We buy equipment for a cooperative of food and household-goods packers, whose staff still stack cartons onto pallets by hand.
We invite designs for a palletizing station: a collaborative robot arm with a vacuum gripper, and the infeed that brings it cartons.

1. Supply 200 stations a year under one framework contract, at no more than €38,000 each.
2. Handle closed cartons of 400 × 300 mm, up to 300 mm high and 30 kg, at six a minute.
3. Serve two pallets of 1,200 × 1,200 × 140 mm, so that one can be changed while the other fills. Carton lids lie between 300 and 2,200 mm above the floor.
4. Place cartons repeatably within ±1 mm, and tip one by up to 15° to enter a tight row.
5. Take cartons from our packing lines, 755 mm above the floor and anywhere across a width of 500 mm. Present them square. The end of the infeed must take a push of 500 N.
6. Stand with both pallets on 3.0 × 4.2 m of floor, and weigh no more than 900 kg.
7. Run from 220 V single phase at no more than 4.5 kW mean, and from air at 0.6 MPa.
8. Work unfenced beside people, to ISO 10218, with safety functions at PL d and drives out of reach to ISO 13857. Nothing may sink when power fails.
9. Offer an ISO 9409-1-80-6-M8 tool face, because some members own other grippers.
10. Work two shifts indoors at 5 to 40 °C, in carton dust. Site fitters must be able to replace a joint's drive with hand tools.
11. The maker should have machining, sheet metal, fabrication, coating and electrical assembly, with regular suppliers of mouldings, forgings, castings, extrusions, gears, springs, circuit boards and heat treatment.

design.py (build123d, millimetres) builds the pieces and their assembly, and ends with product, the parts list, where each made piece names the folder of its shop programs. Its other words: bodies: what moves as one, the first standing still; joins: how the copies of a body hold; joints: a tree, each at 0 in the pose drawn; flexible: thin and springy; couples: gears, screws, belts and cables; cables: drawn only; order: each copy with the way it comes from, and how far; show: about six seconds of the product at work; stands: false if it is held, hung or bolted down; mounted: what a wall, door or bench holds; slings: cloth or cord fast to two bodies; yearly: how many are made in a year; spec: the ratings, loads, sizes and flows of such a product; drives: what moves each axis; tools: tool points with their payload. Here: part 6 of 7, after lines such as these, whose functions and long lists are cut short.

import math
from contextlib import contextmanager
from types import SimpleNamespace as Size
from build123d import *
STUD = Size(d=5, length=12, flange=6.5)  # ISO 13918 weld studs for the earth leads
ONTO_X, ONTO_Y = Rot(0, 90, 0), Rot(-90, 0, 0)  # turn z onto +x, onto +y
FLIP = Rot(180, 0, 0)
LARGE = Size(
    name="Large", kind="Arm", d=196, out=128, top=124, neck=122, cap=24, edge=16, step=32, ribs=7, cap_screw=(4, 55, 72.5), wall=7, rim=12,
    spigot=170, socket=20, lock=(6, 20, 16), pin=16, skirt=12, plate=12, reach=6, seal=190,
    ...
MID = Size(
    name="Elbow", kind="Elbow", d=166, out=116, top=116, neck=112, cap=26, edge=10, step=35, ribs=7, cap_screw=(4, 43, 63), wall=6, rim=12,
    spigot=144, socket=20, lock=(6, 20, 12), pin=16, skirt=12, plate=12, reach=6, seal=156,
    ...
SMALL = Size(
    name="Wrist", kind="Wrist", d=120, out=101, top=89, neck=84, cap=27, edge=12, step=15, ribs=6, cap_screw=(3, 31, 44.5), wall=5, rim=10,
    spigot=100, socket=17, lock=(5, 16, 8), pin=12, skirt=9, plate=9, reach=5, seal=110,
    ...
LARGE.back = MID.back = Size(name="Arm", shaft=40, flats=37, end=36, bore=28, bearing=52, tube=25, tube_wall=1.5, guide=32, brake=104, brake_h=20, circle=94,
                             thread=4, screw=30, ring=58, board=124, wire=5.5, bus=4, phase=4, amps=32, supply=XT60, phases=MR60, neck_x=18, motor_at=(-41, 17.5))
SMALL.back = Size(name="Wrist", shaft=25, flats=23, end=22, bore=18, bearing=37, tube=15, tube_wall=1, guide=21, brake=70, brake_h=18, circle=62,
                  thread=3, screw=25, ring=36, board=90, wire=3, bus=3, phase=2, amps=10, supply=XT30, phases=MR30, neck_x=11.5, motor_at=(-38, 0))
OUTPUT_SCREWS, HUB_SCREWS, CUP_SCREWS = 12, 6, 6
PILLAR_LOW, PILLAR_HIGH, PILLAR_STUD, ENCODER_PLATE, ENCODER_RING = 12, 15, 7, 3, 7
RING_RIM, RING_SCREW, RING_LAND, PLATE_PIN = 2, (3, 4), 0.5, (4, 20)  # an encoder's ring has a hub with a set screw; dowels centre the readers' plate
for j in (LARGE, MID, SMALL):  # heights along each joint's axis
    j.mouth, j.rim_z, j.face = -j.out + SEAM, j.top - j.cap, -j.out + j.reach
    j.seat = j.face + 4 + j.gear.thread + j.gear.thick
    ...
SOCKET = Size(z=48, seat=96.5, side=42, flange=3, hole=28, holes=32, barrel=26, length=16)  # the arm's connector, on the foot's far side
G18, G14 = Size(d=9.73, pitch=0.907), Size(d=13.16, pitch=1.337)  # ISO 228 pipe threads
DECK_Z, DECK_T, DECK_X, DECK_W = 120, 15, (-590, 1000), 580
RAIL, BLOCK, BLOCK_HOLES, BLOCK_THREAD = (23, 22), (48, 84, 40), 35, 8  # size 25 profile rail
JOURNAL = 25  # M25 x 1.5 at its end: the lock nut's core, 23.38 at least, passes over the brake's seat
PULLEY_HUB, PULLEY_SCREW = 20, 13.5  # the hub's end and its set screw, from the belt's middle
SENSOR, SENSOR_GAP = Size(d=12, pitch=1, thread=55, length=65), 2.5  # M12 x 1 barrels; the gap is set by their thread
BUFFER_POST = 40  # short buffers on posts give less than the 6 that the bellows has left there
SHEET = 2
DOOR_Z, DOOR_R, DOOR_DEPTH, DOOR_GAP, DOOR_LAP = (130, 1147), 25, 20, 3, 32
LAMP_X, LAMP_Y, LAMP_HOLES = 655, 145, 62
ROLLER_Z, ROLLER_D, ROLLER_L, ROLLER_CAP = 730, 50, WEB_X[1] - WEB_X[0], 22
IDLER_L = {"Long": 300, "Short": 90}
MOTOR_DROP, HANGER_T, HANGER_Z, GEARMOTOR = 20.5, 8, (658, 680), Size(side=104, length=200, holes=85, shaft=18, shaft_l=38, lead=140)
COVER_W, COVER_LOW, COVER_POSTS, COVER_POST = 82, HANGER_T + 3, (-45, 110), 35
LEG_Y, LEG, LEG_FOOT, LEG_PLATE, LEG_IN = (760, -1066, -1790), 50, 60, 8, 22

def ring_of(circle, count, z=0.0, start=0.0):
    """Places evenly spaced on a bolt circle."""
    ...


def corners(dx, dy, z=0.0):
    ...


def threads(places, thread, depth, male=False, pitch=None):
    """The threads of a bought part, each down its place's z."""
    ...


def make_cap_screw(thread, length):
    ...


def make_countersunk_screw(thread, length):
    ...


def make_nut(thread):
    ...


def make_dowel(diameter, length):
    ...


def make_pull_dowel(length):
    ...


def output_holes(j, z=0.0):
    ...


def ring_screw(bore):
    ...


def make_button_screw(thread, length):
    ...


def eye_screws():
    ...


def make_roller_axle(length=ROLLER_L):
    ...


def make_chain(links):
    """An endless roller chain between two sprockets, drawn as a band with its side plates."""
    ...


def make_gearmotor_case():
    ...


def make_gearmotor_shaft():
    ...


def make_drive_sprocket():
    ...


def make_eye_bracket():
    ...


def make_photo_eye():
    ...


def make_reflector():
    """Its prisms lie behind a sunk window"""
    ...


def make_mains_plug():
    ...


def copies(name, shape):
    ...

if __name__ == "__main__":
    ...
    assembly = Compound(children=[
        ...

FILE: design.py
        *copies("Roller axle", make_roller_axle()),  # Roller axle
        *copies("Chain 38", make_chain(10.5)),  # Chain 38
        *copies("Chain 42", make_chain(12.5)),  # Chain 42
        *copies("Chain 58", make_chain(20.5)),  # Chain 58
        *copies("Gearmotor case", make_gearmotor_case()),  # Gearmotor case
        *copies("Gearmotor shaft", make_gearmotor_shaft()),  # Gearmotor shaft
        *copies("Drive sprocket", make_drive_sprocket()),  # Drive sprocket
        *copies("Eye bracket", make_eye_bracket()),  # Eye bracket
        *copies("Photo eye", make_photo_eye()),  # Photo eye
        *copies("Reflector", make_reflector()),  # Reflector
        *copies("Mains plug", make_mains_plug()),  # Mains plug
        *copies("Button screw M4x10", make_button_screw(4, 10)),  # Button screw M4x10
        *copies("Button screw M5x8", make_button_screw(5, 8)),  # Button screw M5x8
        *copies("Button screw M5x10", make_button_screw(5, 10)),  # Button screw M5x10
        *copies("Cap screw M2.5x12", make_cap_screw(2.5, 12)),  # Cap screw M2.5x12
        *copies("Cap screw M3x8", make_cap_screw(3, 8)),  # Cap screw M3x8
        *copies("Cap screw M3x16", make_cap_screw(3, 16)),  # Cap screw M3x16
        *copies("Cap screw M3x25", make_cap_screw(3, 25)),  # Cap screw M3x25
        *copies("Cap screw M3x35", make_cap_screw(3, 35)),  # Cap screw M3x35
        *copies("Cap screw M4x6", make_cap_screw(4, 6)),  # Cap screw M4x6
        *copies("Cap screw M4x8", make_cap_screw(4, 8)),  # Cap screw M4x8
        *copies("Cap screw M4x16", make_cap_screw(4, 16)),  # Cap screw M4x16
        *copies("Cap screw M4x20", make_cap_screw(4, 20)),  # Cap screw M4x20
        *copies("Cap screw M4x30", make_cap_screw(4, 30)),  # Cap screw M4x30
        *copies("Cap screw M5x10", make_cap_screw(5, 10)),  # Cap screw M5x10
        *copies("Cap screw M5x16", make_cap_screw(5, 16)),  # Cap screw M5x16
        *copies("Cap screw M5x20", make_cap_screw(5, 20)),  # Cap screw M5x20
        *copies("Cap screw M5x25", make_cap_screw(5, 25)),  # Cap screw M5x25
        *copies("Cap screw M5x30", make_cap_screw(5, 30)),  # Cap screw M5x30
        *copies("Cap screw M5x55", make_cap_screw(5, 55)),  # Cap screw M5x55
        *copies("Cap screw M5x70", make_cap_screw(5, 70)),  # Cap screw M5x70
        *copies("Cap screw M6x12", make_cap_screw(6, 12)),  # Cap screw M6x12
        *copies("Cap screw M6x16", make_cap_screw(6, 16)),  # Cap screw M6x16
        *copies("Cap screw M6x20", make_cap_screw(6, 20)),  # Cap screw M6x20
        *copies("Cap screw M6x25", make_cap_screw(6, 25)),  # Cap screw M6x25
        *copies("Cap screw M8x12", make_cap_screw(8, 12)),  # Cap screw M8x12
        *copies("Cap screw M8x16", make_cap_screw(8, 16)),  # Cap screw M8x16
        *copies("Cap screw M8x20", make_cap_screw(8, 20)),  # Cap screw M8x20
        *copies("Cap screw M8x25", make_cap_screw(8, 25)),  # Cap screw M8x25
        *copies("Cap screw M8x30", make_cap_screw(8, 30)),  # Cap screw M8x30
        *copies("Cap screw M8x40", make_cap_screw(8, 40)),  # Cap screw M8x40
        *copies("Cap screw M8x80", make_cap_screw(8, 80)),  # Cap screw M8x80
        *copies("Cap screw M8x100", make_cap_screw(8, 100)),  # Cap screw M8x100
        *copies("Cap screw M12x35", make_cap_screw(12, 35)),  # Cap screw M12x35
        *copies("Cap screw M12x40", make_cap_screw(12, 40)),  # Cap screw M12x40
        *copies("Cap screw M12x50", make_cap_screw(12, 50)),  # Cap screw M12x50
        *copies("Countersunk screw M4x10", make_countersunk_screw(4, 10)),  # Countersunk screw M4x10
        *copies("Countersunk screw M4x12", make_countersunk_screw(4, 12)),  # Countersunk screw M4x12
        *copies("Countersunk screw M5x12", make_countersunk_screw(5, 12)),  # Countersunk screw M5x12
        *copies("Countersunk screw M5x16", make_countersunk_screw(5, 16)),  # Countersunk screw M5x16
        *copies("Countersunk screw M5x20", make_countersunk_screw(5, 20)),  # Countersunk screw M5x20
        *copies("Countersunk screw M5x25", make_countersunk_screw(5, 25)),  # Countersunk screw M5x25
        *copies("Countersunk screw M6x20", make_countersunk_screw(6, 20)),  # Countersunk screw M6x20
        *copies("Countersunk screw M6x25", make_countersunk_screw(6, 25)),  # Countersunk screw M6x25
        *copies("Countersunk screw M8x20", make_countersunk_screw(8, 20)),  # Countersunk screw M8x20
        *copies("Countersunk screw M8x25", make_countersunk_screw(8, 25)),  # Countersunk screw M8x25
        *copies("Dowel 4x12", make_dowel(4, 12)),  # Dowel 4x12
        *copies("Dowel 4x20", make_dowel(4, 20)),  # Dowel 4x20
        *copies("Dowel 6x12", make_pull_dowel(12)),  # Dowel 6x12
        *copies("Dowel 6x16", make_pull_dowel(16)),  # Dowel 6x16
        *copies("Dowel 6x18", make_dowel(6, 18)),  # Dowel 6x18
        *copies("Dowel 8x16", make_dowel(8, 16)),  # Dowel 8x16
        *copies("Dowel 8x20", make_dowel(8, 20)),  # Dowel 8x20
        *copies("Nut M5", make_nut(5)),  # Nut M5
        *copies("Nut M6", make_nut(6)),  # Nut M6
        *copies("Nut M8", make_nut(8)),  # Nut M8
        *copies("Nut M12", make_nut(12)),  # Nut M12
        *copies("Nut M16", make_nut(16)),  # Nut M16
    ])

WHITE, GREY, PALE, BLACK = "#e6e6e0 paint", "#969c96 paint", "#b4bab7 paint", "black paint"

product = {
    "name": "Palletizing cobot station with lifting column, vacuum gripper and infeed conveyor",
    "yearly": 200,
    "pieces": {
        "Large housing": {"folder": "large_housing", "material": "aluminium A356", "finish": WHITE},
        "Large cap": {"folder": "large_cap", "material": "aluminium A356", "finish": WHITE},
        "Large cap gasket": {"folder": "large_cap_gasket", "material": "rubber NBR", "finish": "grey rubber"},
        "Large band": {"folder": "large_band", "material": "silicone", "finish": "#e6e6e0 plastic", "flexible": True},
        "Large output flange": {"folder": "large_output_flange", "material": "aluminium 7075-T6", "finish": "aluminium"},
        "Large cable tube": {"folder": "large_cable_tube", "material": "aluminium 6061-T6", "finish": "aluminium"},
        "Large rotor shaft": {"folder": "large_rotor_shaft", "material": "alloy steel 42CrMo4", "finish": "bright steel"},
        "Large motor cup": {"folder": "large_motor_cup", "material": "aluminium 6061-T6", "finish": "aluminium"},
        "Large gear case": {"bought": "strain wave reducer to order, size 50 set in a hollow case with crossed roller bearing of section 120 x 180 x 25 (pitch 150, 12 mm rollers, 100 kN static, 2500 N m tilting), 160 to 1, 1096 N m average, 1534 N m peak", "material": "alloy steel", "finish": "grey steel", "grams": LARGE.gear.grams[0],
            "threads": threads(ring_of(LARGE.cup.circle, CUP_SCREWS, LARGE.gear.length), LARGE.cup.thread, 12)},
        "Large gear output": {"bought": "strain wave reducer to order, size 50 set in a hollow case with crossed roller bearing of section 120 x 180 x 25 (pitch 150, 12 mm rollers, 100 kN static, 2500 N m tilting), 160 to 1, 1096 N m average, 1534 N m peak", "material": "bearing steel", "finish": "bright steel", "grams": LARGE.gear.grams[1],
            "threads": threads([FLIP * at for at in output_holes(LARGE)], LARGE.gear.out_thread, LARGE.gear.out_screw - LARGE.plate + 2)},
        "Large wave generator": {"bought": "strain wave reducer to order, size 50 set in a hollow case with crossed roller bearing of section 120 x 180 x 25 (pitch 150, 12 mm rollers, 100 kN static, 2500 N m tilting), 160 to 1, 1096 N m average, 1534 N m peak", "material": "alloy steel", "finish": "bright steel", "grams": LARGE.gear.grams[2],
            "threads": threads(ring_of(LARGE.hub[0], HUB_SCREWS), LARGE.hub[1], 10)},
        "Large stator": {"bought": "frameless torque motor 115 x 55, bore 72, 9.0 N m, 48 V, 32 A, 1800 rpm and 2400 with its field weakened", "material": "laminated silicon steel", "finish": "steel", "grams": LARGE.motor.grams[0]},
        "Large windings": {"bought": "frameless torque motor 115 x 55, bore 72, 9.0 N m, 48 V, 32 A, 1800 rpm and 2400 with its field weakened", "material": "copper, potted", "finish": "copper", "grams": LARGE.motor.grams[1]},
        "Large rotor": {"bought": "frameless torque motor 115 x 55, bore 72, 9.0 N m, 48 V, 32 A, 1800 rpm and 2400 with its field weakened", "material": "steel ring with neodymium magnets", "finish": "nickel", "grams": LARGE.motor.grams[2]},
        "Large lead bush": {"bought": "flanged rubber cable sleeve, bore 9", "material": "rubber", "finish": "black rubber", "grams": 0.5},
        "Large lip seal": {"bought": "rotary lip seal 170 x 190 x 6, NBR", "material": "rubber NBR", "finish": "black rubber", "grams": 36},
        "Elbow housing": {"folder": "elbow_housing", "material": "aluminium A356", "finish": WHITE},
        "Elbow cap": {"folder": "elbow_cap", "material": "aluminium A356", "finish": WHITE},
        "Elbow cap gasket": {"folder": "elbow_cap_gasket", "material": "rubber NBR", "finish": "grey rubber"},
        "Elbow band": {"folder": "elbow_band", "material": "silicone", "finish": "#e6e6e0 plastic", "flexible": True},
        "Elbow output flange": {"folder": "elbow_output_flange", "material": "aluminium 7075-T6", "finish": "aluminium"},
        "Elbow cable tube": {"folder": "elbow_cable_tube", "material": "aluminium 6061-T6", "finish": "aluminium"},
        "Elbow rotor shaft": {"folder": "elbow_rotor_shaft", "material": "alloy steel 42CrMo4", "finish": "bright steel"},
        "Elbow motor cup": {"folder": "elbow_motor_cup", "material": "aluminium 6061-T6", "finish": "aluminium"},
        "Elbow gear case": {"bought": "strain wave reducer to order, size 40 set in a hollow case with crossed roller bearing, 120 to 1, 586 N m average, 802 N m peak", "material": "alloy steel", "finish": "grey steel", "grams": MID.gear.grams[0],
            "threads": threads(ring_of(MID.cup.circle, CUP_SCREWS, MID.gear.length), MID.cup.thread, 12)},
        "Elbow gear output": {"bought": "strain wave reducer to order, size 40 set in a hollow case with crossed roller bearing, 120 to 1, 586 N m average, 802 N m peak", "material": "bearing steel", "finish": "bright steel", "grams": MID.gear.grams[1],
            "threads": threads([FLIP * at for at in output_holes(MID)], MID.gear.out_thread, MID.gear.out_screw - MID.plate + 2)},
        "Elbow wave generator": {"bought": "strain wave reducer to order, size 40 set in a hollow case with crossed roller bearing, 120 to 1, 586 N m average, 802 N m peak", "material": "alloy steel", "finish": "bright steel", "grams": MID.gear.grams[2],
            "threads": threads(ring_of(MID.hub[0], HUB_SCREWS), MID.hub[1], 10)},
        "Elbow stator": {"bought": "frameless torque motor 100 x 40, bore 62, 6.2 N m, 48 V, 22 A, 1800 rpm and 2400 with its field weakened", "material": "laminated silicon steel", "finish": "steel", "grams": MID.motor.grams[0]},
        "Elbow windings": {"bought": "frameless torque motor 100 x 40, bore 62, 6.2 N m, 48 V, 22 A, 1800 rpm and 2400 with its field weakened", "material": "copper, potted", "finish": "copper", "grams": MID.motor.grams[1]},
        "Elbow rotor": {"bought": "frameless torque motor 100 x 40, bore 62, 6.2 N m, 48 V, 22 A, 1800 rpm and 2400 with its field weakened", "material": "steel ring with neodymium magnets", "finish": "nickel", "grams": MID.motor.grams[2]},
        "Elbow lead bush": {"bought": "flanged rubber cable sleeve, bore 9", "material": "rubber", "finish": "black rubber", "grams": 0.5},
        "Elbow lip seal": {"bought": "rotary lip seal 144 x 156 x 6, NBR", "material": "rubber NBR", "finish": "black rubber", "grams": 18},
        "Wrist housing": {"folder": "wrist_housing", "material": "aluminium A356", "finish": WHITE},
        "Wrist cap": {"folder": "wrist_cap", "material": "aluminium A356", "finish": WHITE},
        "Wrist cap gasket": {"folder": "wrist_cap_gasket", "material": "rubber NBR", "finish": "grey rubber"},
        "Wrist band": {"folder": "wrist_band", "material": "silicone", "finish": "#e6e6e0 plastic", "flexible": True},
        "Wrist output flange": {"folder": "wrist_output_flange", "material": "aluminium 7075-T6", "finish": "aluminium"},
        "Wrist cable tube": {"folder": "wrist_cable_tube", "material": "aluminium 6061-T6", "finish": "aluminium"},
        "Wrist rotor shaft": {"folder": "wrist_rotor_shaft", "material": "alloy steel 42CrMo4", "finish": "bright steel"},
        "Wrist motor cup": {"folder": "wrist_motor_cup", "material": "aluminium 6061-T6", "finish": "aluminium"},
        "Wrist gear case": {"bought": "strain wave reducer to order, size 25 set in a hollow case with crossed roller bearing, 120 to 1, 140 N m average, 217 N m peak", "material": "alloy steel", "finish": "grey steel", "grams": SMALL.gear.grams[0],
            "threads": threads(ring_of(SMALL.cup.circle, CUP_SCREWS, SMALL.gear.length), SMALL.cup.thread, 12)},
        "Wrist gear output": {"bought": "strain wave reducer to order, size 25 set in a hollow case with crossed roller bearing, 120 to 1, 140 N m average, 217 N m peak", "material": "bearing steel", "finish": "bright steel", "grams": SMALL.gear.grams[1],
            "threads": threads([FLIP * at for at in output_holes(SMALL)], SMALL.gear.out_thread, SMALL.gear.out_screw - SMALL.plate + 2)},
        "Wrist wave generator": {"bought": "strain wave reducer to order, size 25 set in a hollow case with crossed roller bearing, 120 to 1, 140 N m average, 217 N m peak", "material": "alloy steel", "finish": "bright steel", "grams": SMALL.gear.grams[2],
            "threads": threads(ring_of(SMALL.hub[0], HUB_SCREWS), SMALL.hub[1], 10)},
        "Wrist stator": {"bought": "frameless torque motor 70 x 23, bore 40, 1.6 N m, 48 V, 10 A, 2800 rpm and 3600 with its field weakened", "material": "laminated silicon steel", "finish": "steel", "grams": SMALL.motor.grams[0]},
        "Wrist windings": {"bought": "frameless torque motor 70 x 23, bore 40, 1.6 N m, 48 V, 10 A, 2800 rpm and 3600 with its field weakened", "material": "copper, potted", "finish": "copper", "grams": SMALL.motor.grams[1]},
        "Wrist rotor": {"bought": "frameless torque motor 70 x 23, bore 40, 1.6 N m, 48 V, 10 A, 2800 rpm and 3600 with its field weakened", "material": "steel ring with neodymium magnets", "finish": "nickel", "grams": SMALL.motor.grams[2]},
        "Wrist lead bush": {"bought": "flanged rubber cable sleeve, bore 4.8", "material": "rubber", "finish": "black rubber", "grams": 0.5},
        "Wrist lip seal": {"bought": "rotary lip seal 100 x 110 x 5, NBR", "material": "rubber NBR", "finish": "black rubber", "grams": 9},
        "Arm bearing inner ring": {"bought": "deep groove ball bearing 6808-2RS, 40 x 52 x 7", "material": "bearing steel", "finish": "bright steel", "grams": 17},
        "Arm bearing outer ring": {"bought": "deep groove ball bearing 6808-2RS, 40 x 52 x 7", "material": "bearing steel", "finish": "bright steel", "grams": 16},
        "Arm wave spring": {"bought": "wave spring washer for a 52 mm bearing, free height 3", "material": "spring steel", "finish": "blackened steel", "grams": 1.2},
        "Arm brake body": {"bought": "thin hollow spring-applied brake 10 N m, 24 V 18 W, 104 x 20", "material": "steel", "finish": "zinc steel", "grams": 780,
            "threads": threads(ring_of(LARGE.back.circle, 3, LARGE.back.brake_h, 60), LARGE.back.thread, PILLAR_STUD + 1)},
        "Arm brake disc": {"bought": "thin hollow spring-applied brake 10 N m, 24 V 18 W, 104 x 20", "material": "steel with friction lining", "finish": "dark grey", "grams": 70},
        "Elbow brake body": {"bought": "thin hollow spring-applied brake 6 N m, 24 V 18 W, 104 x 20", "material": "steel", "finish": "zinc steel", "grams": 780,
            "threads": threads(ring_of(MID.back.circle, 3, MID.back.brake_h, 60), MID.back.thread, PILLAR_STUD + 1)},
        "Elbow brake disc": {"bought": "thin hollow spring-applied brake 6 N m, 24 V 18 W, 104 x 20", "material": "steel with friction lining", "finish": "dark grey", "grams": 70},
        "Arm motor encoder ring": {"bought": "magnetic encoder ring on a hub, and reader, 58, bore 36, incremental, 16384 steps, 5 V", "material": "steel with a magnetised rim", "finish": "blackened steel", "grams": 45,
            "threads": threads([ring_screw(LARGE.back.end)], *RING_SCREW)},
        "Arm motor encoder reader": {"bought": "magnetic encoder ring on a hub, and reader, 58, bore 36, incremental, 16384 steps, 5 V", "material": "potted electronics", "finish": "black plastic", "grams": 5},
        "Arm output encoder ring": {"bought": "magnetic encoder ring on a hub, and reader, 58, bore 25, absolute 19 bit, 5 V", "material": "steel with a magnetised rim", "finish": "blackened steel", "grams": 48,
            "threads": threads([ring_screw(LARGE.back.tube)], *RING_SCREW)},
        "Arm output encoder reader": {"bought": "magnetic encoder ring on a hub, and reader, 58, bore 25, absolute 19 bit, 5 V", "material": "potted electronics", "finish": "black plastic", "grams": 5},
        "Arm low pillar": {"bought": "male-female hexagon standoff M4 x 12 + 7, brass", "material": "brass", "finish": "brass", "grams": 5,
            "threads": threads([Pos()], LARGE.back.thread, PILLAR_STUD, True) + threads([Pos(0, 0, PILLAR_LOW)], LARGE.back.thread, PILLAR_STUD + 1)},
        "Arm high pillar": {"bought": "male-female hexagon standoff M4 x 15 + 7, brass", "material": "brass", "finish": "brass", "grams": 5,
            "threads": threads([Pos()], LARGE.back.thread, PILLAR_STUD, True) + threads([Pos(0, 0, PILLAR_HIGH)], LARGE.back.thread, PILLAR_STUD + 1)},
        "Arm tube bearing": {"bought": "flanged ball bearing F6705-ZZ, 25 x 32 x 4", "material": "bearing steel", "finish": "bright steel", "grams": 4},
        "Arm tube bearing inner ring": {"bought": "flanged ball bearing F6705-ZZ, 25 x 32 x 4", "material": "bearing steel", "finish": "bright steel", "grams": 3.5},
        "Arm tube grommet": {"bought": "push-in rubber grommet for a 25 mm tube", "material": "rubber", "finish": "black rubber", "grams": 1},
        "Arm encoder plate": {"folder": "arm_encoder_plate", "material": "aluminium 5052-H32", "finish": "aluminium"},
        "Arm drive board": {"folder": "arm_drive_board", "material": "FR4", "finish": "green"},
        "Elbow drive board": {"folder": "elbow_drive_board", "material": "FR4", "finish": "green"},
        "Wrist bearing inner ring": {"bought": "deep groove ball bearing 6805-2RS, 25 x 37 x 7", "material": "bearing steel", "finish": "bright steel", "grams": 11},
        "Wrist bearing outer ring": {"bought": "deep groove ball bearing 6805-2RS, 25 x 37 x 7", "material": "bearing steel", "finish": "bright steel", "grams": 11},
        "Wrist wave spring": {"bought": "wave spring washer for a 37 mm bearing, free height 3", "material": "spring steel", "finish": "blackened steel", "grams": 1.2},
        "Wrist brake body": {"bought": "thin hollow spring-applied brake 1.8 N m, 24 V 8 W, 70 x 18", "material": "steel", "finish": "zinc steel", "grams": 300,
            "threads": threads(ring_of(SMALL.back.circle, 3, SMALL.back.brake_h, 60), SMALL.back.thread, PILLAR_STUD + 1)},
        "Wrist brake disc": {"bought": "thin hollow spring-applied brake 1.8 N m, 24 V 8 W, 70 x 18", "material": "steel with friction lining", "finish": "dark grey", "grams": 25},
        "Wrist motor encoder ring": {"bought": "magnetic encoder ring on a hub, and reader, 36, bore 22, incremental, 16384 steps, 5 V", "material": "steel with a magnetised rim", "finish": "blackened steel", "grams": 23,
            "threads": threads([ring_screw(SMALL.back.end)], *RING_SCREW)},
        "Wrist motor encoder reader": {"bought": "magnetic encoder ring on a hub, and reader, 36, bore 22, incremental, 16384 steps, 5 V", "material": "potted electronics", "finish": "black plastic", "grams": 5},
        "Wrist output encoder ring": {"bought": "magnetic encoder ring on a hub, and reader, 36, bore 15, absolute 19 bit, 5 V", "material": "steel with a magnetised rim", "finish": "blackened steel", "grams": 23,
            "threads": threads([ring_screw(SMALL.back.tube)], *RING_SCREW)},
        "Wrist output encoder reader": {"bought": "magnetic encoder ring on a hub, and reader, 36, bore 15, absolute 19 bit, 5 V", "material": "potted electronics", "finish": "black plastic", "grams": 5},
        "Wrist low pillar": {"bought": "male-female hexagon standoff M3 x 12 + 7, brass", "material": "brass", "finish": "brass", "grams": 3,
            "threads": threads([Pos()], SMALL.back.thread, PILLAR_STUD, True) + threads([Pos(0, 0, PILLAR_LOW)], SMALL.back.thread, PILLAR_STUD + 1)},
        "Wrist high pillar": {"bought": "male-female hexagon standoff M3 x 15 + 7, brass", "material": "brass", "finish": "brass", "grams": 3,
            "threads": threads([Pos()], SMALL.back.thread, PILLAR_STUD, True) + threads([Pos(0, 0, PILLAR_HIGH)], SMALL.back.thread, PILLAR_STUD + 1)},
        "Wrist tube bearing": {"bought": "flanged ball bearing F6702-ZZ, 15 x 21 x 4", "material": "bearing steel", "finish": "bright steel", "grams": 2.2},
        "Wrist tube bearing inner ring": {"bought": "flanged ball bearing F6702-ZZ, 15 x 21 x 4", "material": "bearing steel", "finish": "bright steel", "grams": 1.8},
        "Wrist tube grommet": {"bought": "push-in rubber grommet for a 15 mm tube", "material": "rubber", "finish": "black rubber", "grams": 1},
        "Wrist encoder plate": {"folder": "wrist_encoder_plate", "material": "aluminium 5052-H32", "finish": "aluminium"},
        "Wrist drive board": {"folder": "wrist_drive_board", "material": "FR4", "finish": "green"},
        "Heat bridge": {"folder": "heat_bridge", "material": "aluminium 6063-T6", "finish": "aluminium"},
        "Heat pad": {"bought": "soft thermal gap pad 18 x 6 x 5, 8 W/mK, insulating, self-adhesive", "material": "silicone rubber", "finish": "grey rubber", "grams": 1.5},
        "Arm supply socket": {"bought": "keyed two-pole right-angle board socket XT60PW-M, 45 A, 60 A peak", "material": "nylon and brass", "finish": "#e0b820 plastic", "grams": 4.5},
        "Arm supply plug": {"bought": "keyed two-pole cable plug XT60-F, 45 A, 60 A peak", "material": "nylon and brass", "finish": "#e0b820 plastic", "grams": 4},
        "Arm motor socket": {"bought": "keyed three-pole right-angle board socket, MR60 type, 35 A, 60 A peak", "material": "nylon and brass", "finish": "#e0b820 plastic", "grams": 6.5},
        "Arm motor plug": {"bought": "keyed three-pole cable plug, MR60 type, 35 A, 60 A peak", "material": "nylon and brass", "finish": "#e0b820 plastic", "grams": 5.5},
        "Wrist supply socket": {"bought": "keyed two-pole right-angle board socket XT30PW-M, 20 A, 30 A peak", "material": "nylon and brass", "finish": "#e0b820 plastic", "grams": 1.5},
        "Wrist supply plug": {"bought": "keyed two-pole cable plug XT30U-F, 20 A, 30 A peak", "material": "nylon and brass", "finish": "#e0b820 plastic", "grams": 1},
        "Wrist motor socket": {"bought": "keyed three-pole right-angle board socket MR30PW-M, 15 A, 30 A peak", "material": "nylon and brass", "finish": "#e0b820 plastic", "grams": 2},
        "Wrist motor plug": {"bought": "keyed three-pole cable plug MR30-F, 15 A, 30 A peak", "material": "nylon and brass", "finish": "#e0b820 plastic", "grams": 1.5},
        "Signal socket": {"bought": "keyed five-pole upright board header JST B5B-PH-K, 2 A", "material": "nylon and brass", "finish": "white plastic", "grams": 0.4},
        "Signal plug": {"bought": "keyed five-pole crimp plug JST PHR-5, 2 A", "material": "nylon and brass", "finish": "white plastic", "grams": 0.3},
        "Encoder socket": {"bought": "keyed six-pole upright board header JST B6B-PH-K, 2 A", "material": "nylon and brass", "finish": "white plastic", "grams": 0.5},
        "Encoder plug": {"bought": "keyed six-pole crimp plug JST PHR-6, 2 A", "material": "nylon and brass", "finish": "white plastic", "grams": 0.4},
        "Brake socket": {"bought": "keyed two-pole upright board header JST B2B-PH-K, 2 A", "material": "nylon and brass", "finish": "white plastic", "grams": 0.2},
        "Brake plug": {"bought": "keyed two-pole crimp plug JST PHR-2, 2 A", "material": "nylon and brass", "finish": "white plastic", "grams": 0.1},
        "Base socket": {"bought": "keyed hybrid flange socket, two 50 A contacts, earth and six signal contacts, 60 V", "material": "zinc and plastic", "finish": "black paint", "grams": 70,
            "threads": threads([Pos(0, 0, SOCKET.length)], SOCKET.barrel, SOCKET.length - SOCKET.flange, True, 1.5)},
        "Base plug": {"bought": "keyed hybrid angle plug with coupling ring, two 50 A contacts, earth and six signal contacts, 60 V", "material": "zinc and plastic", "finish": "black paint", "grams": 160,
            "threads": threads([Pos(0, 0, SOCKET.length)], SOCKET.barrel, SOCKET.length - SOCKET.flange - 3, pitch=1.5)},
        "Foot": {"folder": "foot", "material": "aluminium A356", "finish": WHITE},
        "Forearm elbow": {"folder": "forearm_elbow", "material": "aluminium A356", "finish": WHITE},
        "Upper arm root": {"folder": "upper_arm_root", "material": "aluminium 6061-T6", "finish": WHITE},
        "Upper arm tip": {"folder": "upper_arm_tip", "material": "aluminium 6061-T6", "finish": WHITE},
        "Upper arm tube": {"folder": "upper_arm_tube", "material": "aluminium 6061-T6", "finish": WHITE},
        "Forearm root": {"folder": "forearm_root", "material": "aluminium 6061-T6", "finish": WHITE},
        "Forearm tip": {"folder": "forearm_tip", "material": "aluminium 6061-T6", "finish": WHITE},
        "Forearm tube": {"folder": "forearm_tube", "material": "aluminium 6061-T6", "finish": WHITE},
        "Tool flange": {"folder": "tool_flange", "material": "aluminium 6061-T6", "finish": WHITE},
        "Upper arm strap": {"bought": "hook-and-loop strap 30 x 550 with buckle", "material": "fabric", "finish": "black fabric", "grams": 25, "flexible": True},
        "Upper arm buckle": {"bought": "hook-and-loop strap 30 x 550 with buckle", "material": "steel", "finish": "nickel", "grams": 5},
        "Forearm strap": {"bought": "hook-and-loop strap 30 x 500 with buckle", "material": "fabric", "finish": "black fabric", "grams": 22, "flexible": True},
        "Forearm buckle": {"bought": "hook-and-loop strap 30 x 500 with buckle", "material": "steel", "finish": "nickel", "grams": 5},
        "Stem strap": {"bought": "hook-and-loop strap 30 x 300 with buckle", "material": "fabric", "finish": "black fabric", "grams": 12, "flexible": True},
        "Stem buckle": {"bought": "hook-and-loop strap 30 x 300 with buckle", "material": "steel", "finish": "nickel", "grams": 5},
        "Stem": {"folder": "stem", "material": "aluminium 6061-T6", "finish": "aluminium"},
        "Bridge": {"folder": "bridge", "material": "aluminium 6061-T6", "finish": "aluminium"},
        "End plate": {"folder": "end_plate", "material": "aluminium 6061-T6", "finish": "aluminium"},
        "Chamber": {"folder": "chamber", "material": "aluminium 6063-T6", "finish": "aluminium"},
        "End gasket": {"folder": "end_gasket", "material": "rubber NBR", "finish": "black rubber"},
        "Cup fitting": {"bought": "bellows suction cup 40 mm, 2.5 folds, blue silicone, G1/8 male with self-closing valve, 42 N", "material": "aluminium", "finish": "aluminium", "grams": 5,
            "threads": threads([Pos()], G18.d, 7, True, G18.pitch)},
        "Suction cup": {"bought": "bellows suction cup 40 mm, 2.5 folds, blue silicone, G1/8 male with self-closing valve, 42 N", "material": "silicone rubber", "finish": "#12508f plastic", "grams": 7, "flexible": True},
        "Hose elbow": {"bought": "push-in swivel elbow G1/4 to 10 mm hose", "material": "brass", "finish": "nickel", "grams": 38,
            "threads": threads([Pos()], G14.d, 7, True, G14.pitch)},
        "Vacuum gauge": {"bought": "vacuum gauge 40 mm, back entry G1/8, 0 to -1 bar", "material": "ABS and brass", "finish": "black plastic", "grams": 55,
            "threads": threads([Pos()], G18.d, 7, True, G18.pitch)},
        "Port plug": {"bought": "screw plug G1/8 with seal", "material": "brass", "finish": "nickel", "grams": 6,
            "threads": threads([Pos()], G18.d, 7, True, G18.pitch)},
        "Deck": {"folder": "deck", "material": "mild steel S235", "finish": BLACK},
        "Long beam": {"folder": "long_beam", "material": "mild steel S235", "finish": BLACK},
        "Cross beam": {"folder": "cross_beam", "material": "mild steel S235", "finish": BLACK},
        "Pallet guide": {"folder": "pallet_guide", "material": "mild steel S235", "finish": BLACK},
        "Pallet stop": {"folder": "pallet_stop", "material": "mild steel S235", "finish": BLACK},
        "Lift plate": {"folder": "lift_plate", "material": "mild steel S235", "finish": BLACK},
        "Sole plate": {"folder": "sole_plate", "material": "mild steel S235", "finish": GREY},
        "Mast plate": {"folder": "mast_plate", "material": "mild steel S235", "finish": GREY},
        "Mast rib": {"folder": "mast_rib", "material": "mild steel S235", "finish": GREY},
        "Mast foot": {"folder": "mast_foot", "material": "mild steel S235", "finish": GREY},
        "Column": {"folder": "column", "material": "mild steel S235", "finish": GREY},
        "Nut plate": {"folder": "nut_plate", "material": "mild steel S235", "finish": GREY},
        "Column head": {"folder": "column_head", "material": "mild steel S235", "finish": GREY},
        "Carriage plate": {"folder": "carriage_plate", "material": "mild steel S235", "finish": GREY},
        "Drive plate": {"folder": "drive_plate", "material": "mild steel S235", "finish": "zinc steel"},
        "Drive post": {"folder": "drive_post", "material": "mild steel S235", "finish": "zinc steel"},
        "Slide post": {"folder": "slide_post", "material": "mild steel S235", "finish": "zinc steel"},
        "Jack block": {"folder": "jack_block", "material": "mild steel S235", "finish": "zinc steel"},
        "Belt guard": {"folder": "belt_guard", "material": "galvanised steel DX51D", "finish": "zinc steel"},
        "Stop block": {"folder": "stop_block", "material": "mild steel S235", "finish": "zinc steel"},
        "Motor slide": {"folder": "motor_slide", "material": "mild steel S235", "finish": "zinc steel"},
        "Upper bellows frame": {"folder": "upper_bellows_frame", "material": "aluminium 5052-H32", "finish": BLACK},
        "Lower bellows frame": {"folder": "lower_bellows_frame", "material": "aluminium 5052-H32", "finish": BLACK},
        "Junction box": {"folder": "junction_box", "material": "aluminium 6063-T6", "finish": BLACK},
        "Box lid": {"folder": "box_lid", "material": "aluminium 5052-H32", "finish": BLACK},
        "Box back": {"folder": "box_back", "material": "aluminium 5052-H32", "finish": BLACK},
        "Base foot": {"bought": "swivel levelling foot M16 x 90 with spanner flats and anchor lug, pad 100", "material": "steel", "finish": "zinc steel", "grams": 900,
            "threads": threads([Pos(0, 0, DECK_Z - 2)], 16, DECK_Z - 32, True)},
        "Limit switch": {"bought": "inductive proximity switch M12 x 1, 65 long, 4 mm range, 24 V, PNP, normally closed", "material": "brass", "finish": "nickel", "grams": 35,
            "threads": threads([Pos()], SENSOR.d, SENSOR.thread, True, SENSOR.pitch)},
        "Pallet sensor": {"bought": "photoelectric pallet sensor M12 x 1, 65 long, background suppression, 15 mm range, 24 V, PNP", "material": "brass", "finish": "nickel", "grams": 35,
            "threads": threads([Pos()], SENSOR.d, SENSOR.thread, True, SENSOR.pitch)},
        "Belt sensor": {"bought": "photoelectric belt sensor M12 x 1, 65 long, background suppression, 15 mm range, 24 V, PNP", "material": "brass", "finish": "nickel", "grams": 35,
            "threads": threads([Pos()], SENSOR.d, SENSOR.thread, True, SENSOR.pitch)},
        "Washer M12": {"bought": "ISO7089 M12"},
        "Sensor nut": {"bought": "ISO4035 M12x1"},
        "Air regulator": {"bought": "air filter regulator G3/8, 0.6 MPa, with gauge, bracket, lockable shut-off and 10 mm push-in ports", "material": "aluminium and plastic", "finish": "grey plastic", "grams": 550},
        "Earth stud": {"bought": "weld stud M5 x 12, ISO 13918 PT, steel 4.8, copper plated", "material": "steel", "finish": "copper", "grams": 2,
            "threads": threads([Pos(0, 0, STUD.length)], STUD.d, STUD.length - 1, True)},
        "Rail": {"bought": "profile rail and carriages 25, standard, 940 long, 26.5 kN", "material": "bearing steel", "finish": "ground steel", "grams": 3020},
        "Rail block": {"bought": "profile rail and carriages 25, standard, 940 long, 26.5 kN", "material": "bearing steel", "finish": "ground steel", "grams": 510,
            "threads": threads(corners(BLOCK_HOLES, BLOCK_HOLES, BLOCK[2]), 6, BLOCK_THREAD)},
        "Ball screw": {"bought": "ball screw and nut 32 x 10, thread 800 long, 47.1 kN", "material": "bearing steel", "finish": "bright steel", "grams": 5000,
            "threads": threads([Pos(0, 0, -30)], JOURNAL, 18, True, 1.5)},
        "Ball nut": {"bought": "ball screw and nut 32 x 10, thread 800 long, 47.1 kN", "material": "bearing steel", "finish": "grey steel", "grams": 935},
        "Support housing": {"bought": "fixed support unit for a 25 mm journal, paired angular contact bearings", "material": "steel", "finish": "blackened steel", "grams": 1050},
        "Support race": {"bought": "fixed support unit for a 25 mm journal, paired angular contact bearings", "material": "bearing steel", "finish": "bright steel", "grams": 170},
        "Lock nut": {"bought": "ball screw lock nut M25 x 1.5", "material": "steel", "finish": "blackened steel", "grams": 60,
            "threads": threads([Pos(0, 0, 11)], JOURNAL, 11, pitch=1.5)},
        "Screw brake body": {"bought": "thin hollow spring-applied brake 6 N m, 24 V 18 W, 104 x 22", "material": "steel", "finish": "zinc steel", "grams": 850},
        "Screw brake disc": {"bought": "thin hollow spring-applied brake 6 N m, 24 V 18 W, 104 x 22", "material": "steel with friction lining", "finish": "dark grey", "grams": 110},
        "Post shim": {"bought": "laminated peel shim 10 x 20 x 1, layers of 0.05", "material": "stainless steel", "finish": "stainless steel", "grams": 1.8},
        "Nut shim": {"bought": "laminated peel shim 8.4 x 14 x 1, layers of 0.05", "material": "stainless steel", "finish": "stainless steel", "grams": 0.8},
        "Jack screw": {"bought": "ISO4017 M6x35"},
        "Servo case": {"bought": "AC servo motor 80 mm, 1 kW, 3.2 N m, 3000 rpm, 220 V, with 24 V brake and absolute encoder", "material": "aluminium and steel", "finish": "black paint", "grams": 3500},
        "Servo shaft": {"bought": "AC servo motor 80 mm, 1 kW, 3.2 N m, 3000 rpm, 220 V, with 24 V brake and absolute encoder", "material": "steel", "finish": "bright steel", "grams": 900},
        "Screw pulley": {"bought": "timing pulley HTD 5M, 48 teeth, 15 mm belt, keyway, bore 20", "material": "aluminium", "finish": "aluminium", "grams": 240,
            "threads": threads([Pos(0, 18, PULLEY_SCREW) * ONTO_Y], 6, 8)},
        "Motor pulley": {"bought": "timing pulley HTD 5M, 24 teeth, 15 mm belt, keyway, bore 19", "material": "aluminium", "finish": "aluminium", "grams": 70,
            "threads": threads([Pos(0, 17.5, PULLEY_SCREW) * ONTO_Y], 6, 8)},
        "Parallel key": {"bought": "parallel key DIN 6885 A 6 x 6 x 16", "material": "steel C45", "finish": "bright steel", "grams": 4},
        "Set screw M6x8": {"bought": "ISO4026 M6x8"},
        "Set screw M3x4": {"bought": "ISO4026 M3x4"},
        "Lift belt": {"bought": "timing belt round-tooth 5 mm, 15 wide, endless, 500 long, 100 teeth", "material": "rubber", "finish": "black rubber", "grams": 30, "flexible": True},
        "Buffer post": {"bought": "male-female hexagon standoff M6 x 40 + 10, steel", "material": "steel", "finish": "zinc steel", "grams": 27,
            "threads": threads([Pos()], 6, 10, True) + threads([Pos(0, 0, BUFFER_POST)], 6, 11)},
        "Lower buffer": {"bought": "rubber buffer 25 x 15, M6 stud", "material": "rubber", "finish": "black rubber", "grams": 18,
            "threads": threads([Pos()], 6, 10, True)},
        "Upper buffer": {"bought": "rubber buffer 15 x 12, M6 stud", "material": "rubber", "finish": "black rubber", "grams": 8,
            "threads": threads([Pos()], 6, 10, True)},
        "Conduit bush": {"bought": "snap-in rubber cable grommet, bore 28", "material": "rubber", "finish": "black rubber", "grams": 5},
        "Loop bush": {"bought": "snap-in rubber cable grommet, bore 31", "material": "rubber", "finish": "black rubber", "grams": 5},
        "Deck bush": {"bought": "snap-in rubber cable grommet, bore 34", "material": "rubber", "finish": "black rubber", "grams": 9},
        "Harness gland": {"bought": "cable gland M22 x 1.5 with strain relief, for 14 mm", "material": "nylon", "finish": "black plastic", "grams": 12,
            "threads": threads([Pos()], 22, 10, True, 1.5)},
        "Loom bush": {"bought": "snap-in rubber cable grommet, bore 31", "material": "rubber", "finish": "black rubber", "grams": 3},
        "Lamp bush": {"bought": "snap-in rubber cable grommet, bore 7", "material": "rubber", "finish": "black rubber", "grams": 0.5},
        "Brake lead bush": {"bought": "snap-in rubber cable grommet, bore 7", "material": "rubber", "finish": "black rubber", "grams": 1},
        "Bellows": {"bought": "rectangular folding bellows 434 x 296, 40 closed, 720 open, coated fabric", "material": "fabric", "finish": "black fabric", "grams": 900, "flexible": True},
        "Ejector": {"bought": "two compact vacuum ejectors on a manifold, with 24 V suction valves that are open without current, 24 V blow-off valves that are closed without it, vacuum switches and silencers, 0.6 MPa, 2 x 185 l/min", "material": "aluminium and plastic", "finish": "dark grey plastic", "grams": 680,
            "threads": threads([at * FLIP for at in corners(80, 36)], 5, 10)},
        "Near wall": {"folder": "near_wall", "material": "steel DC01", "finish": GREY},
        "Far wall": {"folder": "far_wall", "material": "steel DC01", "finish": GREY},
        "Near rear wall": {"folder": "near_rear_wall", "material": "steel DC01", "finish": GREY},
        "Far rear wall": {"folder": "far_rear_wall", "material": "steel DC01", "finish": GREY},
        "End wall": {"folder": "end_wall", "material": "steel DC01", "finish": GREY},
        "Partition": {"folder": "partition", "material": "steel DC01", "finish": GREY},
        "Lift top": {"folder": "lift_top", "material": "steel DC01", "finish": GREY},
        "Middle top": {"folder": "middle_top", "material": "steel DC01", "finish": GREY},
        "Console": {"folder": "console", "material": "steel DC01", "finish": GREY},
        "Door skin": {"folder": "door_skin", "material": "steel DC01", "finish": GREY},
        "Rear door skin": {"folder": "rear_door_skin", "material": "steel DC01", "finish": GREY},
        "End panel skin": {"folder": "end_panel_skin", "material": "steel DC01", "finish": GREY},
        "Door rim": {"folder": "door_rim", "material": "steel DC01", "finish": GREY},
        "Rear door rim": {"folder": "rear_door_rim", "material": "steel DC01", "finish": GREY},
        "End panel rim": {"folder": "end_panel_rim", "material": "steel DC01", "finish": GREY},
        "Panel sleeve": {"folder": "panel_sleeve", "material": "mild steel S235", "finish": GREY},
        "Cable tray": {"folder": "cable_tray", "material": "steel DC01", "finish": GREY},
        "Loom bracket": {"folder": "loom_bracket", "material": "mild steel S235", "finish": GREY},
        "Wall lug": {"folder": "wall_lug", "material": "mild steel S235", "finish": GREY},
        "Door lug": {"folder": "door_lug", "material": "mild steel S235", "finish": GREY},
        "Door keep": {"folder": "door_keep", "material": "mild steel S235", "finish": GREY},
        "Door seal": {"bought": "self-adhesive hollow door seal 12 x 21, EPDM, 2850 long", "material": "rubber EPDM", "finish": "black rubber", "grams": 290},
        "Rear door seal": {"bought": "self-adhesive hollow door seal 12 x 21, EPDM, 2370 long", "material": "rubber EPDM", "finish": "black rubber", "grams": 240},
        "Panel stay": {"folder": "panel_stay", "material": "steel DC01", "finish": GREY},
        "Mounting panel": {"folder": "mounting_panel", "material": "galvanised steel DX51D", "finish": "zinc steel"},
        "Lock housing": {"bought": "quarter-turn cabinet lock, square escutcheon, M22 housing, with friction ring", "material": "zinc", "finish": "black paint", "grams": 85,
            "threads": threads([Pos()], 22, 22, True, 1.5)},
        "Lock plug": {"bought": "quarter-turn cabinet lock, square escutcheon, M22 housing, with friction ring", "material": "zinc", "finish": "chrome", "grams": 35,
            "threads": threads([Pos(0, 0, -DOOR_DEPTH - SHEET - 4.3) * FLIP], 5, 10)},
        "Lock cam": {"bought": "cam 44 for a quarter-turn lock, 8 mm square", "material": "steel", "finish": "zinc steel", "grams": 28},
        "Panel nut": {"bought": "panel nut M22 x 1.5", "material": "brass", "finish": "nickel", "grams": 10,
            "threads": threads([Pos(0, 0, 5)], 22, 5, pitch=1.5)},
        "Door pull": {"bought": "snap-in recessed door pull 38 x 100", "material": "ABS", "finish": "black plastic", "grams": 14},
        "Filter fan": {"bought": "snap-in filter fan 152 x 152, blowing out, 55 m3/h, 24 V 7 W", "material": "ABS", "finish": "#c9c5b8 plastic", "grams": 450},
        "Inlet grille": {"bought": "snap-in inlet filter grille 152 x 152", "material": "ABS", "finish": "#c9c5b8 plastic", "grams": 140},
        "Panel screw": {"bought": "captive slotted panel screw M5 x 28, head 30", "material": "steel", "finish": "chrome", "grams": 30,
            "threads": threads([Pos(0, 0, -12)], 5, DOOR_DEPTH - 4, True)},
        "Clinch nut M4": {"bought": "CLINCH M4"},
        "Clinch nut M5": {"bought": "CLINCH M5"},
        "Flange bolt M6x12": {"bought": "hex flange bolt M6 x 12, class 8.8, zinc plated, DIN 6921", "material": "steel, class 8.8", "finish": "zinc steel", "grams": 7.5,
            "threads": threads([Pos(0, 0, -2)], 6, 10, True)},
        "Lamp body": {"bought": "LED signal lamp 50 mm on a folding foot with brass M4 inserts, 24 V 3 W", "material": "ABS", "finish": "black plastic", "grams": 90,
            "threads": threads([at * FLIP for at in ring_of(LAMP_HOLES, 4, 0, 45)], 4, 6.5)},
        "Lamp stalk": {"bought": "LED signal lamp 50 mm on a folding foot with brass M4 inserts, 24 V 3 W", "material": "aluminium", "finish": "aluminium", "grams": 10},
        "Lamp head": {"bought": "LED signal lamp 50 mm on a folding foot with brass M4 inserts, 24 V 3 W", "material": "ABS", "finish": "black plastic", "grams": 60},
        "White lamp lens": {"bought": "LED signal lamp 50 mm on a folding foot with brass M4 inserts, 24 V 3 W", "material": "PC", "finish": "#e4e8e4 plastic", "grams": 40},
        "Green lamp lens": {"bought": "LED signal lamp 50 mm on a folding foot with brass M4 inserts, 24 V 3 W", "material": "PC", "finish": "#18e060 plastic", "grams": 40},
        "Touch screen": {"bought": "7 inch touch panel, 24 V 8 W, Ethernet, clip mounting", "material": "plastic and glass", "finish": "black plastic", "grams": 600},
        "Emergency stop": {"bought": "emergency stop button 22 mm, two NC contacts", "material": "plastic", "finish": "#c0281e plastic", "grams": 70,
            "threads": threads([Pos()], 22, 16, True, 1.5)},
        "Reset button": {"bought": "push button 22 mm, blue, one NO contact", "material": "plastic", "finish": "#2050b0 plastic", "grams": 40,
            "threads": threads([Pos()], 22, 16, True, 1.5)},
        "Release button": {"bought": "guarded push button 22 mm, two NO contacts", "material": "plastic", "finish": "black plastic", "grams": 50,
            "threads": threads([Pos()], 22, 16, True, 1.5)},
        "Guard socket": {"bought": "panel socket 22 mm, eight poles, 24 V, with bridging plug", "material": "plastic", "finish": "black plastic", "grams": 50,
            "threads": threads([Pos()], 22, 16, True, 1.5)},
        "Main switch": {"bought": "main switch 22 mm mounting, two poles, 32 A 250 V, lockable", "material": "plastic", "finish": "#c0281e plastic", "grams": 150,
            "threads": threads([Pos()], 22, 16, True, 1.5)},
        "Mains gland": {"bought": "cable gland M22 x 1.5 with strain relief, for 12 mm", "material": "nylon", "finish": "black plastic", "grams": 12,
            "threads": threads([Pos()], 22, 10, True, 1.5)},
        "Air gland": {"bought": "bulkhead push-in fitting M22 x 1.5, for 10 mm hose", "material": "brass", "finish": "nickel", "grams": 40,
            "threads": threads([Pos()], 22, 10, True, 1.5)},
        "Arm supply": {"bought": "enclosed fan-cooled power supply 220 V to 48 V 62 A, 3 kW, 200% for 5 s, then shuts down", "material": "steel, plastic and electronics", "finish": "aluminium", "grams": 4000},
        "Shunt regulator": {"bought": "braking shunt regulator 48 V with 300 W resistor", "material": "steel, plastic and electronics", "finish": "aluminium", "grams": 900},
        "Lift servo drive": {"bought": "servo drive 220 V 1 kW with safe torque off and a 24 V 2 A brake output", "material": "steel, plastic and electronics", "finish": "dark grey plastic", "grams": 1300},
        "Robot controller": {"bought": "cobot controller with safety monitor of speed, force and joint limits, PL d, 24 V 30 W, CAN, EtherCAT, 16 inputs and 16 outputs", "material": "steel, plastic and electronics", "finish": "black paint", "grams": 1600},
        "Circuit breaker": {"bought": "circuit breaker two poles C25 with 30 mA residual current trip, 250 V", "material": "plastic and copper", "finish": "white plastic", "grams": 220},
        "Mains filter": {"bought": "mains filter 250 V 25 A for rail", "material": "plastic and copper", "finish": "aluminium", "grams": 400},
        "Control supply": {"bought": "rail power supply 220 V to 24 V 10 A", "material": "plastic and copper", "finish": "aluminium", "grams": 1000},
        "Contactor": {"bought": "DC contactor 80 A, 24 V coil, with mirror contact", "material": "plastic and copper", "finish": "grey plastic", "grams": 550},
        "Safety relay": {"bought": "configurable safety relay, two-channel inputs, instant and delayed contacts, PL d, 24 V", "material": "plastic and copper", "finish": "#e0c020 plastic", "grams": 190},
        "Terminal row": {"bought": "row of 32 rail terminals with earth terminals and a 3.15 A fuse terminal", "material": "plastic and copper", "finish": "grey plastic", "grams": 420},
        "Arm fuse": {"bought": "fuse holder with a 40 A gR DC fuse link", "material": "plastic and copper", "finish": "grey plastic", "grams": 120},
        "Branch breakers": {"bought": "three circuit breakers on a comb, C6, C10 and C6, 250 V", "material": "plastic and copper", "finish": "white plastic", "grams": 330},
        "Conveyor contactor": {"bought": "modular contactor two poles, 250 V 20 A, 24 V coil", "material": "plastic and copper", "finish": "grey plastic", "grams": 130},
        "Mounting rail": {"bought": "top-hat rail 35 x 7.5, 320 long", "material": "steel", "finish": "zinc steel", "grams": 112},

        "Long far channel": {"folder": "long_far_channel", "material": "mild steel S235", "finish": PALE},
        "Long near channel": {"folder": "long_near_channel", "material": "mild steel S235", "finish": PALE},
        "Long chain guard": {"folder": "long_chain_guard", "material": "steel DC01", "finish": PALE},
        "Long chain tray": {"folder": "long_chain_tray", "material": "steel DC01", "finish": PALE},
        "Long stringer": {"folder": "long_stringer", "material": "mild steel S235", "finish": PALE},
        "Short far channel": {"folder": "short_far_channel", "material": "mild steel S235", "finish": PALE},
        "Short near channel": {"folder": "short_near_channel", "material": "mild steel S235", "finish": PALE},
        "Short chain guard": {"folder": "short_chain_guard", "material": "steel DC01", "finish": PALE},
        "Short chain tray": {"folder": "short_chain_tray", "material": "steel DC01", "finish": PALE},
        "Short stringer": {"folder": "short_stringer", "material": "mild steel S235", "finish": PALE},
        "Cross brace": {"folder": "cross_brace", "material": "mild steel S235", "finish": PALE},
        "Leg": {"folder": "leg", "material": "mild steel S235", "finish": PALE},
        "Leg head": {"folder": "leg_head", "material": "mild steel S235", "finish": PALE},
        "Leg sole": {"folder": "leg_sole", "material": "mild steel S235", "finish": PALE},
        "Tie": {"folder": "tie", "material": "mild steel S235", "finish": PALE},
        "End stop": {"folder": "end_stop", "material": "mild steel S235", "finish": PALE},
        "Aligner hanger": {"folder": "aligner_hanger", "material": "mild steel S235", "finish": PALE},
        "Infeed hanger": {"folder": "infeed_hanger", "material": "mild steel S235", "finish": PALE},
        "Drive cover": {"folder": "drive_cover", "material": "steel DC01", "finish": PALE},
        "Cover post": {"bought": "male-female hexagon standoff M5 x 35 + 7, steel", "material": "steel", "finish": "zinc steel", "grams": 15,
            "threads": threads([Pos()], 5, PILLAR_STUD, True) + threads([Pos(0, 0, COVER_POST)], 5, PILLAR_STUD + 1)},
        "Wedge washer": {"folder": "wedge_washer", "material": "mild steel S235", "finish": "zinc steel"},
        "Long idler bracket": {"folder": "long_idler_bracket", "material": "mild steel S235", "finish": "zinc steel"},
        "Long idler": {"bought": "conveyor roller 50 x 300, stainless tube, plain, ball bearings, M8 axle", "material": "stainless steel", "finish": "stainless steel", "grams": 560},
        "Long idler cap": {"bought": "conveyor roller 50 x 300, stainless tube, plain, ball bearings, M8 axle", "material": "nylon", "finish": "black plastic", "grams": 60},
        "Long idler axle": {"bought": "conveyor roller 50 x 300, stainless tube, plain, ball bearings, M8 axle", "material": "steel", "finish": "zinc steel", "grams": 410,
            "threads": threads([FLIP, Pos(0, 0, IDLER_L["Long"])], 8, 16)},
        "Short idler bracket": {"folder": "short_idler_bracket", "material": "mild steel S235", "finish": "zinc steel"},
        "Short idler": {"bought": "conveyor roller 50 x 90, stainless tube, plain, ball bearings, M8 axle", "material": "stainless steel", "finish": "stainless steel", "grams": 180},
        "Short idler cap": {"bought": "conveyor roller 50 x 90, stainless tube, plain, ball bearings, M8 axle", "material": "nylon", "finish": "black plastic", "grams": 60},
        "Short idler axle": {"bought": "conveyor roller 50 x 90, stainless tube, plain, ball bearings, M8 axle", "material": "steel", "finish": "zinc steel", "grams": 120,
            "threads": threads([FLIP, Pos(0, 0, IDLER_L["Short"])], 8, 16)},
        "Stop spacer": {"folder": "stop_spacer", "material": "stainless steel 304", "finish": "stainless steel"},
        "Post plate": {"folder": "post_plate", "material": "stainless steel 304", "finish": "stainless steel"},
        "Post holder": {"folder": "post_holder", "material": "aluminium 6061-T6", "finish": "aluminium"},
        "Post": {"folder": "post", "material": "stainless steel 304", "finish": "stainless steel"},
        "Rod": {"folder": "rod", "material": "stainless steel 304", "finish": "stainless steel"},
        "Rail backing": {"folder": "rail_backing", "material": "aluminium 6063-T6", "finish": "aluminium"},
        "Wear strip": {"folder": "wear_strip", "material": "HDPE", "finish": "#d8d4c4 plastic"},
        "Rail cap": {"folder": "rail_cap", "material": "acetal (POM)", "finish": "black plastic"},
        "Clamp bolt": {"bought": "ISO4017 M8x12", "finish": "brass"},
        "Star knob": {"bought": "star knob 56 mm, five lobes, M8 x 10 stud", "material": "PA6-GF30 with steel stud", "finish": "black plastic", "grams": 45,
            "threads": threads([Pos()], 8, 10, True)},
        "Conveyor foot": {"bought": "swivel levelling foot M12 x 65 with spanner flats and anchor lug, pad 70", "material": "steel", "finish": "zinc steel", "grams": 440,
            "threads": threads([Pos(0, 0, LEG_FOOT + 35)], 12, LEG_FOOT + 5, True)},
        "Roller": {"bought": "conveyor roller 50 x 668, stainless tube, double sprocket 06B 17 teeth, ball bearings, M8 axle", "material": "stainless steel", "finish": "stainless steel", "grams": 1440},
        "Roller cap": {"bought": "conveyor roller 50 x 668, stainless tube, double sprocket 06B 17 teeth, ball bearings, M8 axle", "material": "nylon", "finish": "black plastic", "grams": 60},
        "Roller axle": {"bought": "conveyor roller 50 x 668, stainless tube, double sprocket 06B 17 teeth, ball bearings, M8 axle", "material": "steel", "finish": "zinc steel", "grams": 920,
            "threads": threads([FLIP, Pos(0, 0, ROLLER_L)], 8, 16)},
        "Chain 38": {"bought": "roller chain 06B-1, simplex, 38 pitches", "material": "steel", "finish": "grey steel", "grams": 148},
        "Chain 42": {"bought": "roller chain 06B-1, simplex, 42 pitches", "material": "steel", "finish": "grey steel", "grams": 164},
        "Chain 58": {"bought": "roller chain 06B-1, simplex, 58 pitches", "material": "steel", "finish": "grey steel", "grams": 226},
        "Gearmotor case": {"bought": "AC gear motor 220 V 200 W, 12.5 to 1, 108 rpm, 14 N m, with run capacitor and thermal cut-out", "material": "aluminium and steel", "finish": "grey paint", "grams": 6200,
            "threads": threads(corners(GEARMOTOR.holes, GEARMOTOR.holes), 8, 14)},
        "Gearmotor shaft": {"bought": "AC gear motor 220 V 200 W, 12.5 to 1, 108 rpm, 14 N m, with run capacitor and thermal cut-out", "material": "steel", "finish": "bright steel", "grams": 450},
        "Drive sprocket": {"bought": "sprocket 06B, 17 teeth, keyway, bore 18", "material": "steel", "finish": "blackened steel", "grams": 150,
            "threads": threads([Pos(0, 18, 9) * ONTO_Y], 6, 9)},
        "Eye bracket": {"folder": "eye_bracket", "material": "stainless steel 304", "finish": "stainless steel"},
        "Photo eye": {"bought": "photoelectric carton sensor, retro-reflective, 3 m, 24 V PNP", "material": "plastic", "finish": "grey plastic", "grams": 25,
            "threads": threads(eye_screws(), 3, 6.5)},
        "Reflector": {"bought": "prism reflector 50 x 40 with two M3 inserts", "material": "acrylic", "finish": "#d8d8d0 plastic", "grams": 15, "threads": threads(eye_screws(), 3, 6.5)},
        "Mains plug": {"bought": "industrial plug IEC 60309, 32 A 230 V, two poles and earth", "material": "nylon and brass", "finish": "#2a62c4 plastic", "grams": 210},
        "Button screw M4x10": {"bought": "ISO7380 M4x10"},
        "Button screw M5x8": {"bought": "ISO7380 M5x8"},
        "Button screw M5x10": {"bought": "ISO7380 M5x10"},
        "Cap screw M2.5x12": {"bought": "ISO4762 M2.5x12"},
        "Cap screw M3x8": {"bought": "ISO4762 M3x8"},
        "Cap screw M3x16": {"bought": "ISO4762 M3x16"},
        "Cap screw M3x25": {"bought": "ISO4762 M3x25"},
        "Cap screw M3x35": {"bought": "ISO4762 M3x35"},
        "Cap screw M4x6": {"bought": "ISO4762 M4x6"},
        "Cap screw M4x8": {"bought": "ISO4762 M4x8"},
        "Cap screw M4x16": {"bought": "ISO4762 M4x16"},
        "Cap screw M4x20": {"bought": "ISO4762 M4x20"},
        "Cap screw M4x30": {"bought": "ISO4762 M4x30"},
        "Cap screw M5x10": {"bought": "ISO4762 M5x10"},
        "Cap screw M5x16": {"bought": "ISO4762 M5x16"},
        "Cap screw M5x20": {"bought": "ISO4762 M5x20"},
        "Cap screw M5x25": {"bought": "ISO4762 M5x25"},
        "Cap screw M5x30": {"bought": "ISO4762 M5x30"},
        "Cap screw M5x55": {"bought": "ISO4762 M5x55"},
        "Cap screw M5x70": {"bought": "ISO4762 M5x70"},
        "Cap screw M6x12": {"bought": "ISO4762 M6x12"},
        "Cap screw M6x16": {"bought": "ISO4762 M6x16"},
        "Cap screw M6x20": {"bought": "ISO4762 M6x20"},
        "Cap screw M6x25": {"bought": "ISO4762 M6x25"},
        "Cap screw M8x12": {"bought": "ISO4762 M8x12"},
        "Cap screw M8x16": {"bought": "ISO4762 M8x16"},
        "Cap screw M8x20": {"bought": "ISO4762 M8x20"},
        "Cap screw M8x25": {"bought": "ISO4762 M8x25"},
        "Cap screw M8x30": {"bought": "ISO4762 M8x30"},
        "Cap screw M8x40": {"bought": "ISO4762 M8x40"},
        "Cap screw M8x80": {"bought": "ISO4762 M8x80"},
        "Cap screw M8x100": {"bought": "ISO4762 M8x100"},
        "Cap screw M12x35": {"bought": "ISO4762 M12x35"},
        "Cap screw M12x40": {"bought": "ISO4762 M12x40"},
        "Cap screw M12x50": {"bought": "ISO4762 M12x50"},
        "Countersunk screw M4x10": {"bought": "ISO10642 M4x10"},
        "Countersunk screw M4x12": {"bought": "ISO10642 M4x12"},
        "Countersunk screw M5x12": {"bought": "ISO10642 M5x12"},
        "Countersunk screw M5x16": {"bought": "ISO10642 M5x16"},
        "Countersunk screw M5x20": {"bought": "ISO10642 M5x20"},
        "Countersunk screw M5x25": {"bought": "ISO10642 M5x25"},
        "Countersunk screw M6x20": {"bought": "ISO10642 M6x20"},
        "Countersunk screw M6x25": {"bought": "ISO10642 M6x25"},
        "Countersunk screw M8x20": {"bought": "ISO10642 M8x20"},
        "Countersunk screw M8x25": {"bought": "ISO10642 M8x25"},
        "Dowel 4x12": {"bought": "ISO2338 4x12"},
        "Dowel 4x20": {"bought": "ISO2338 4x20"},
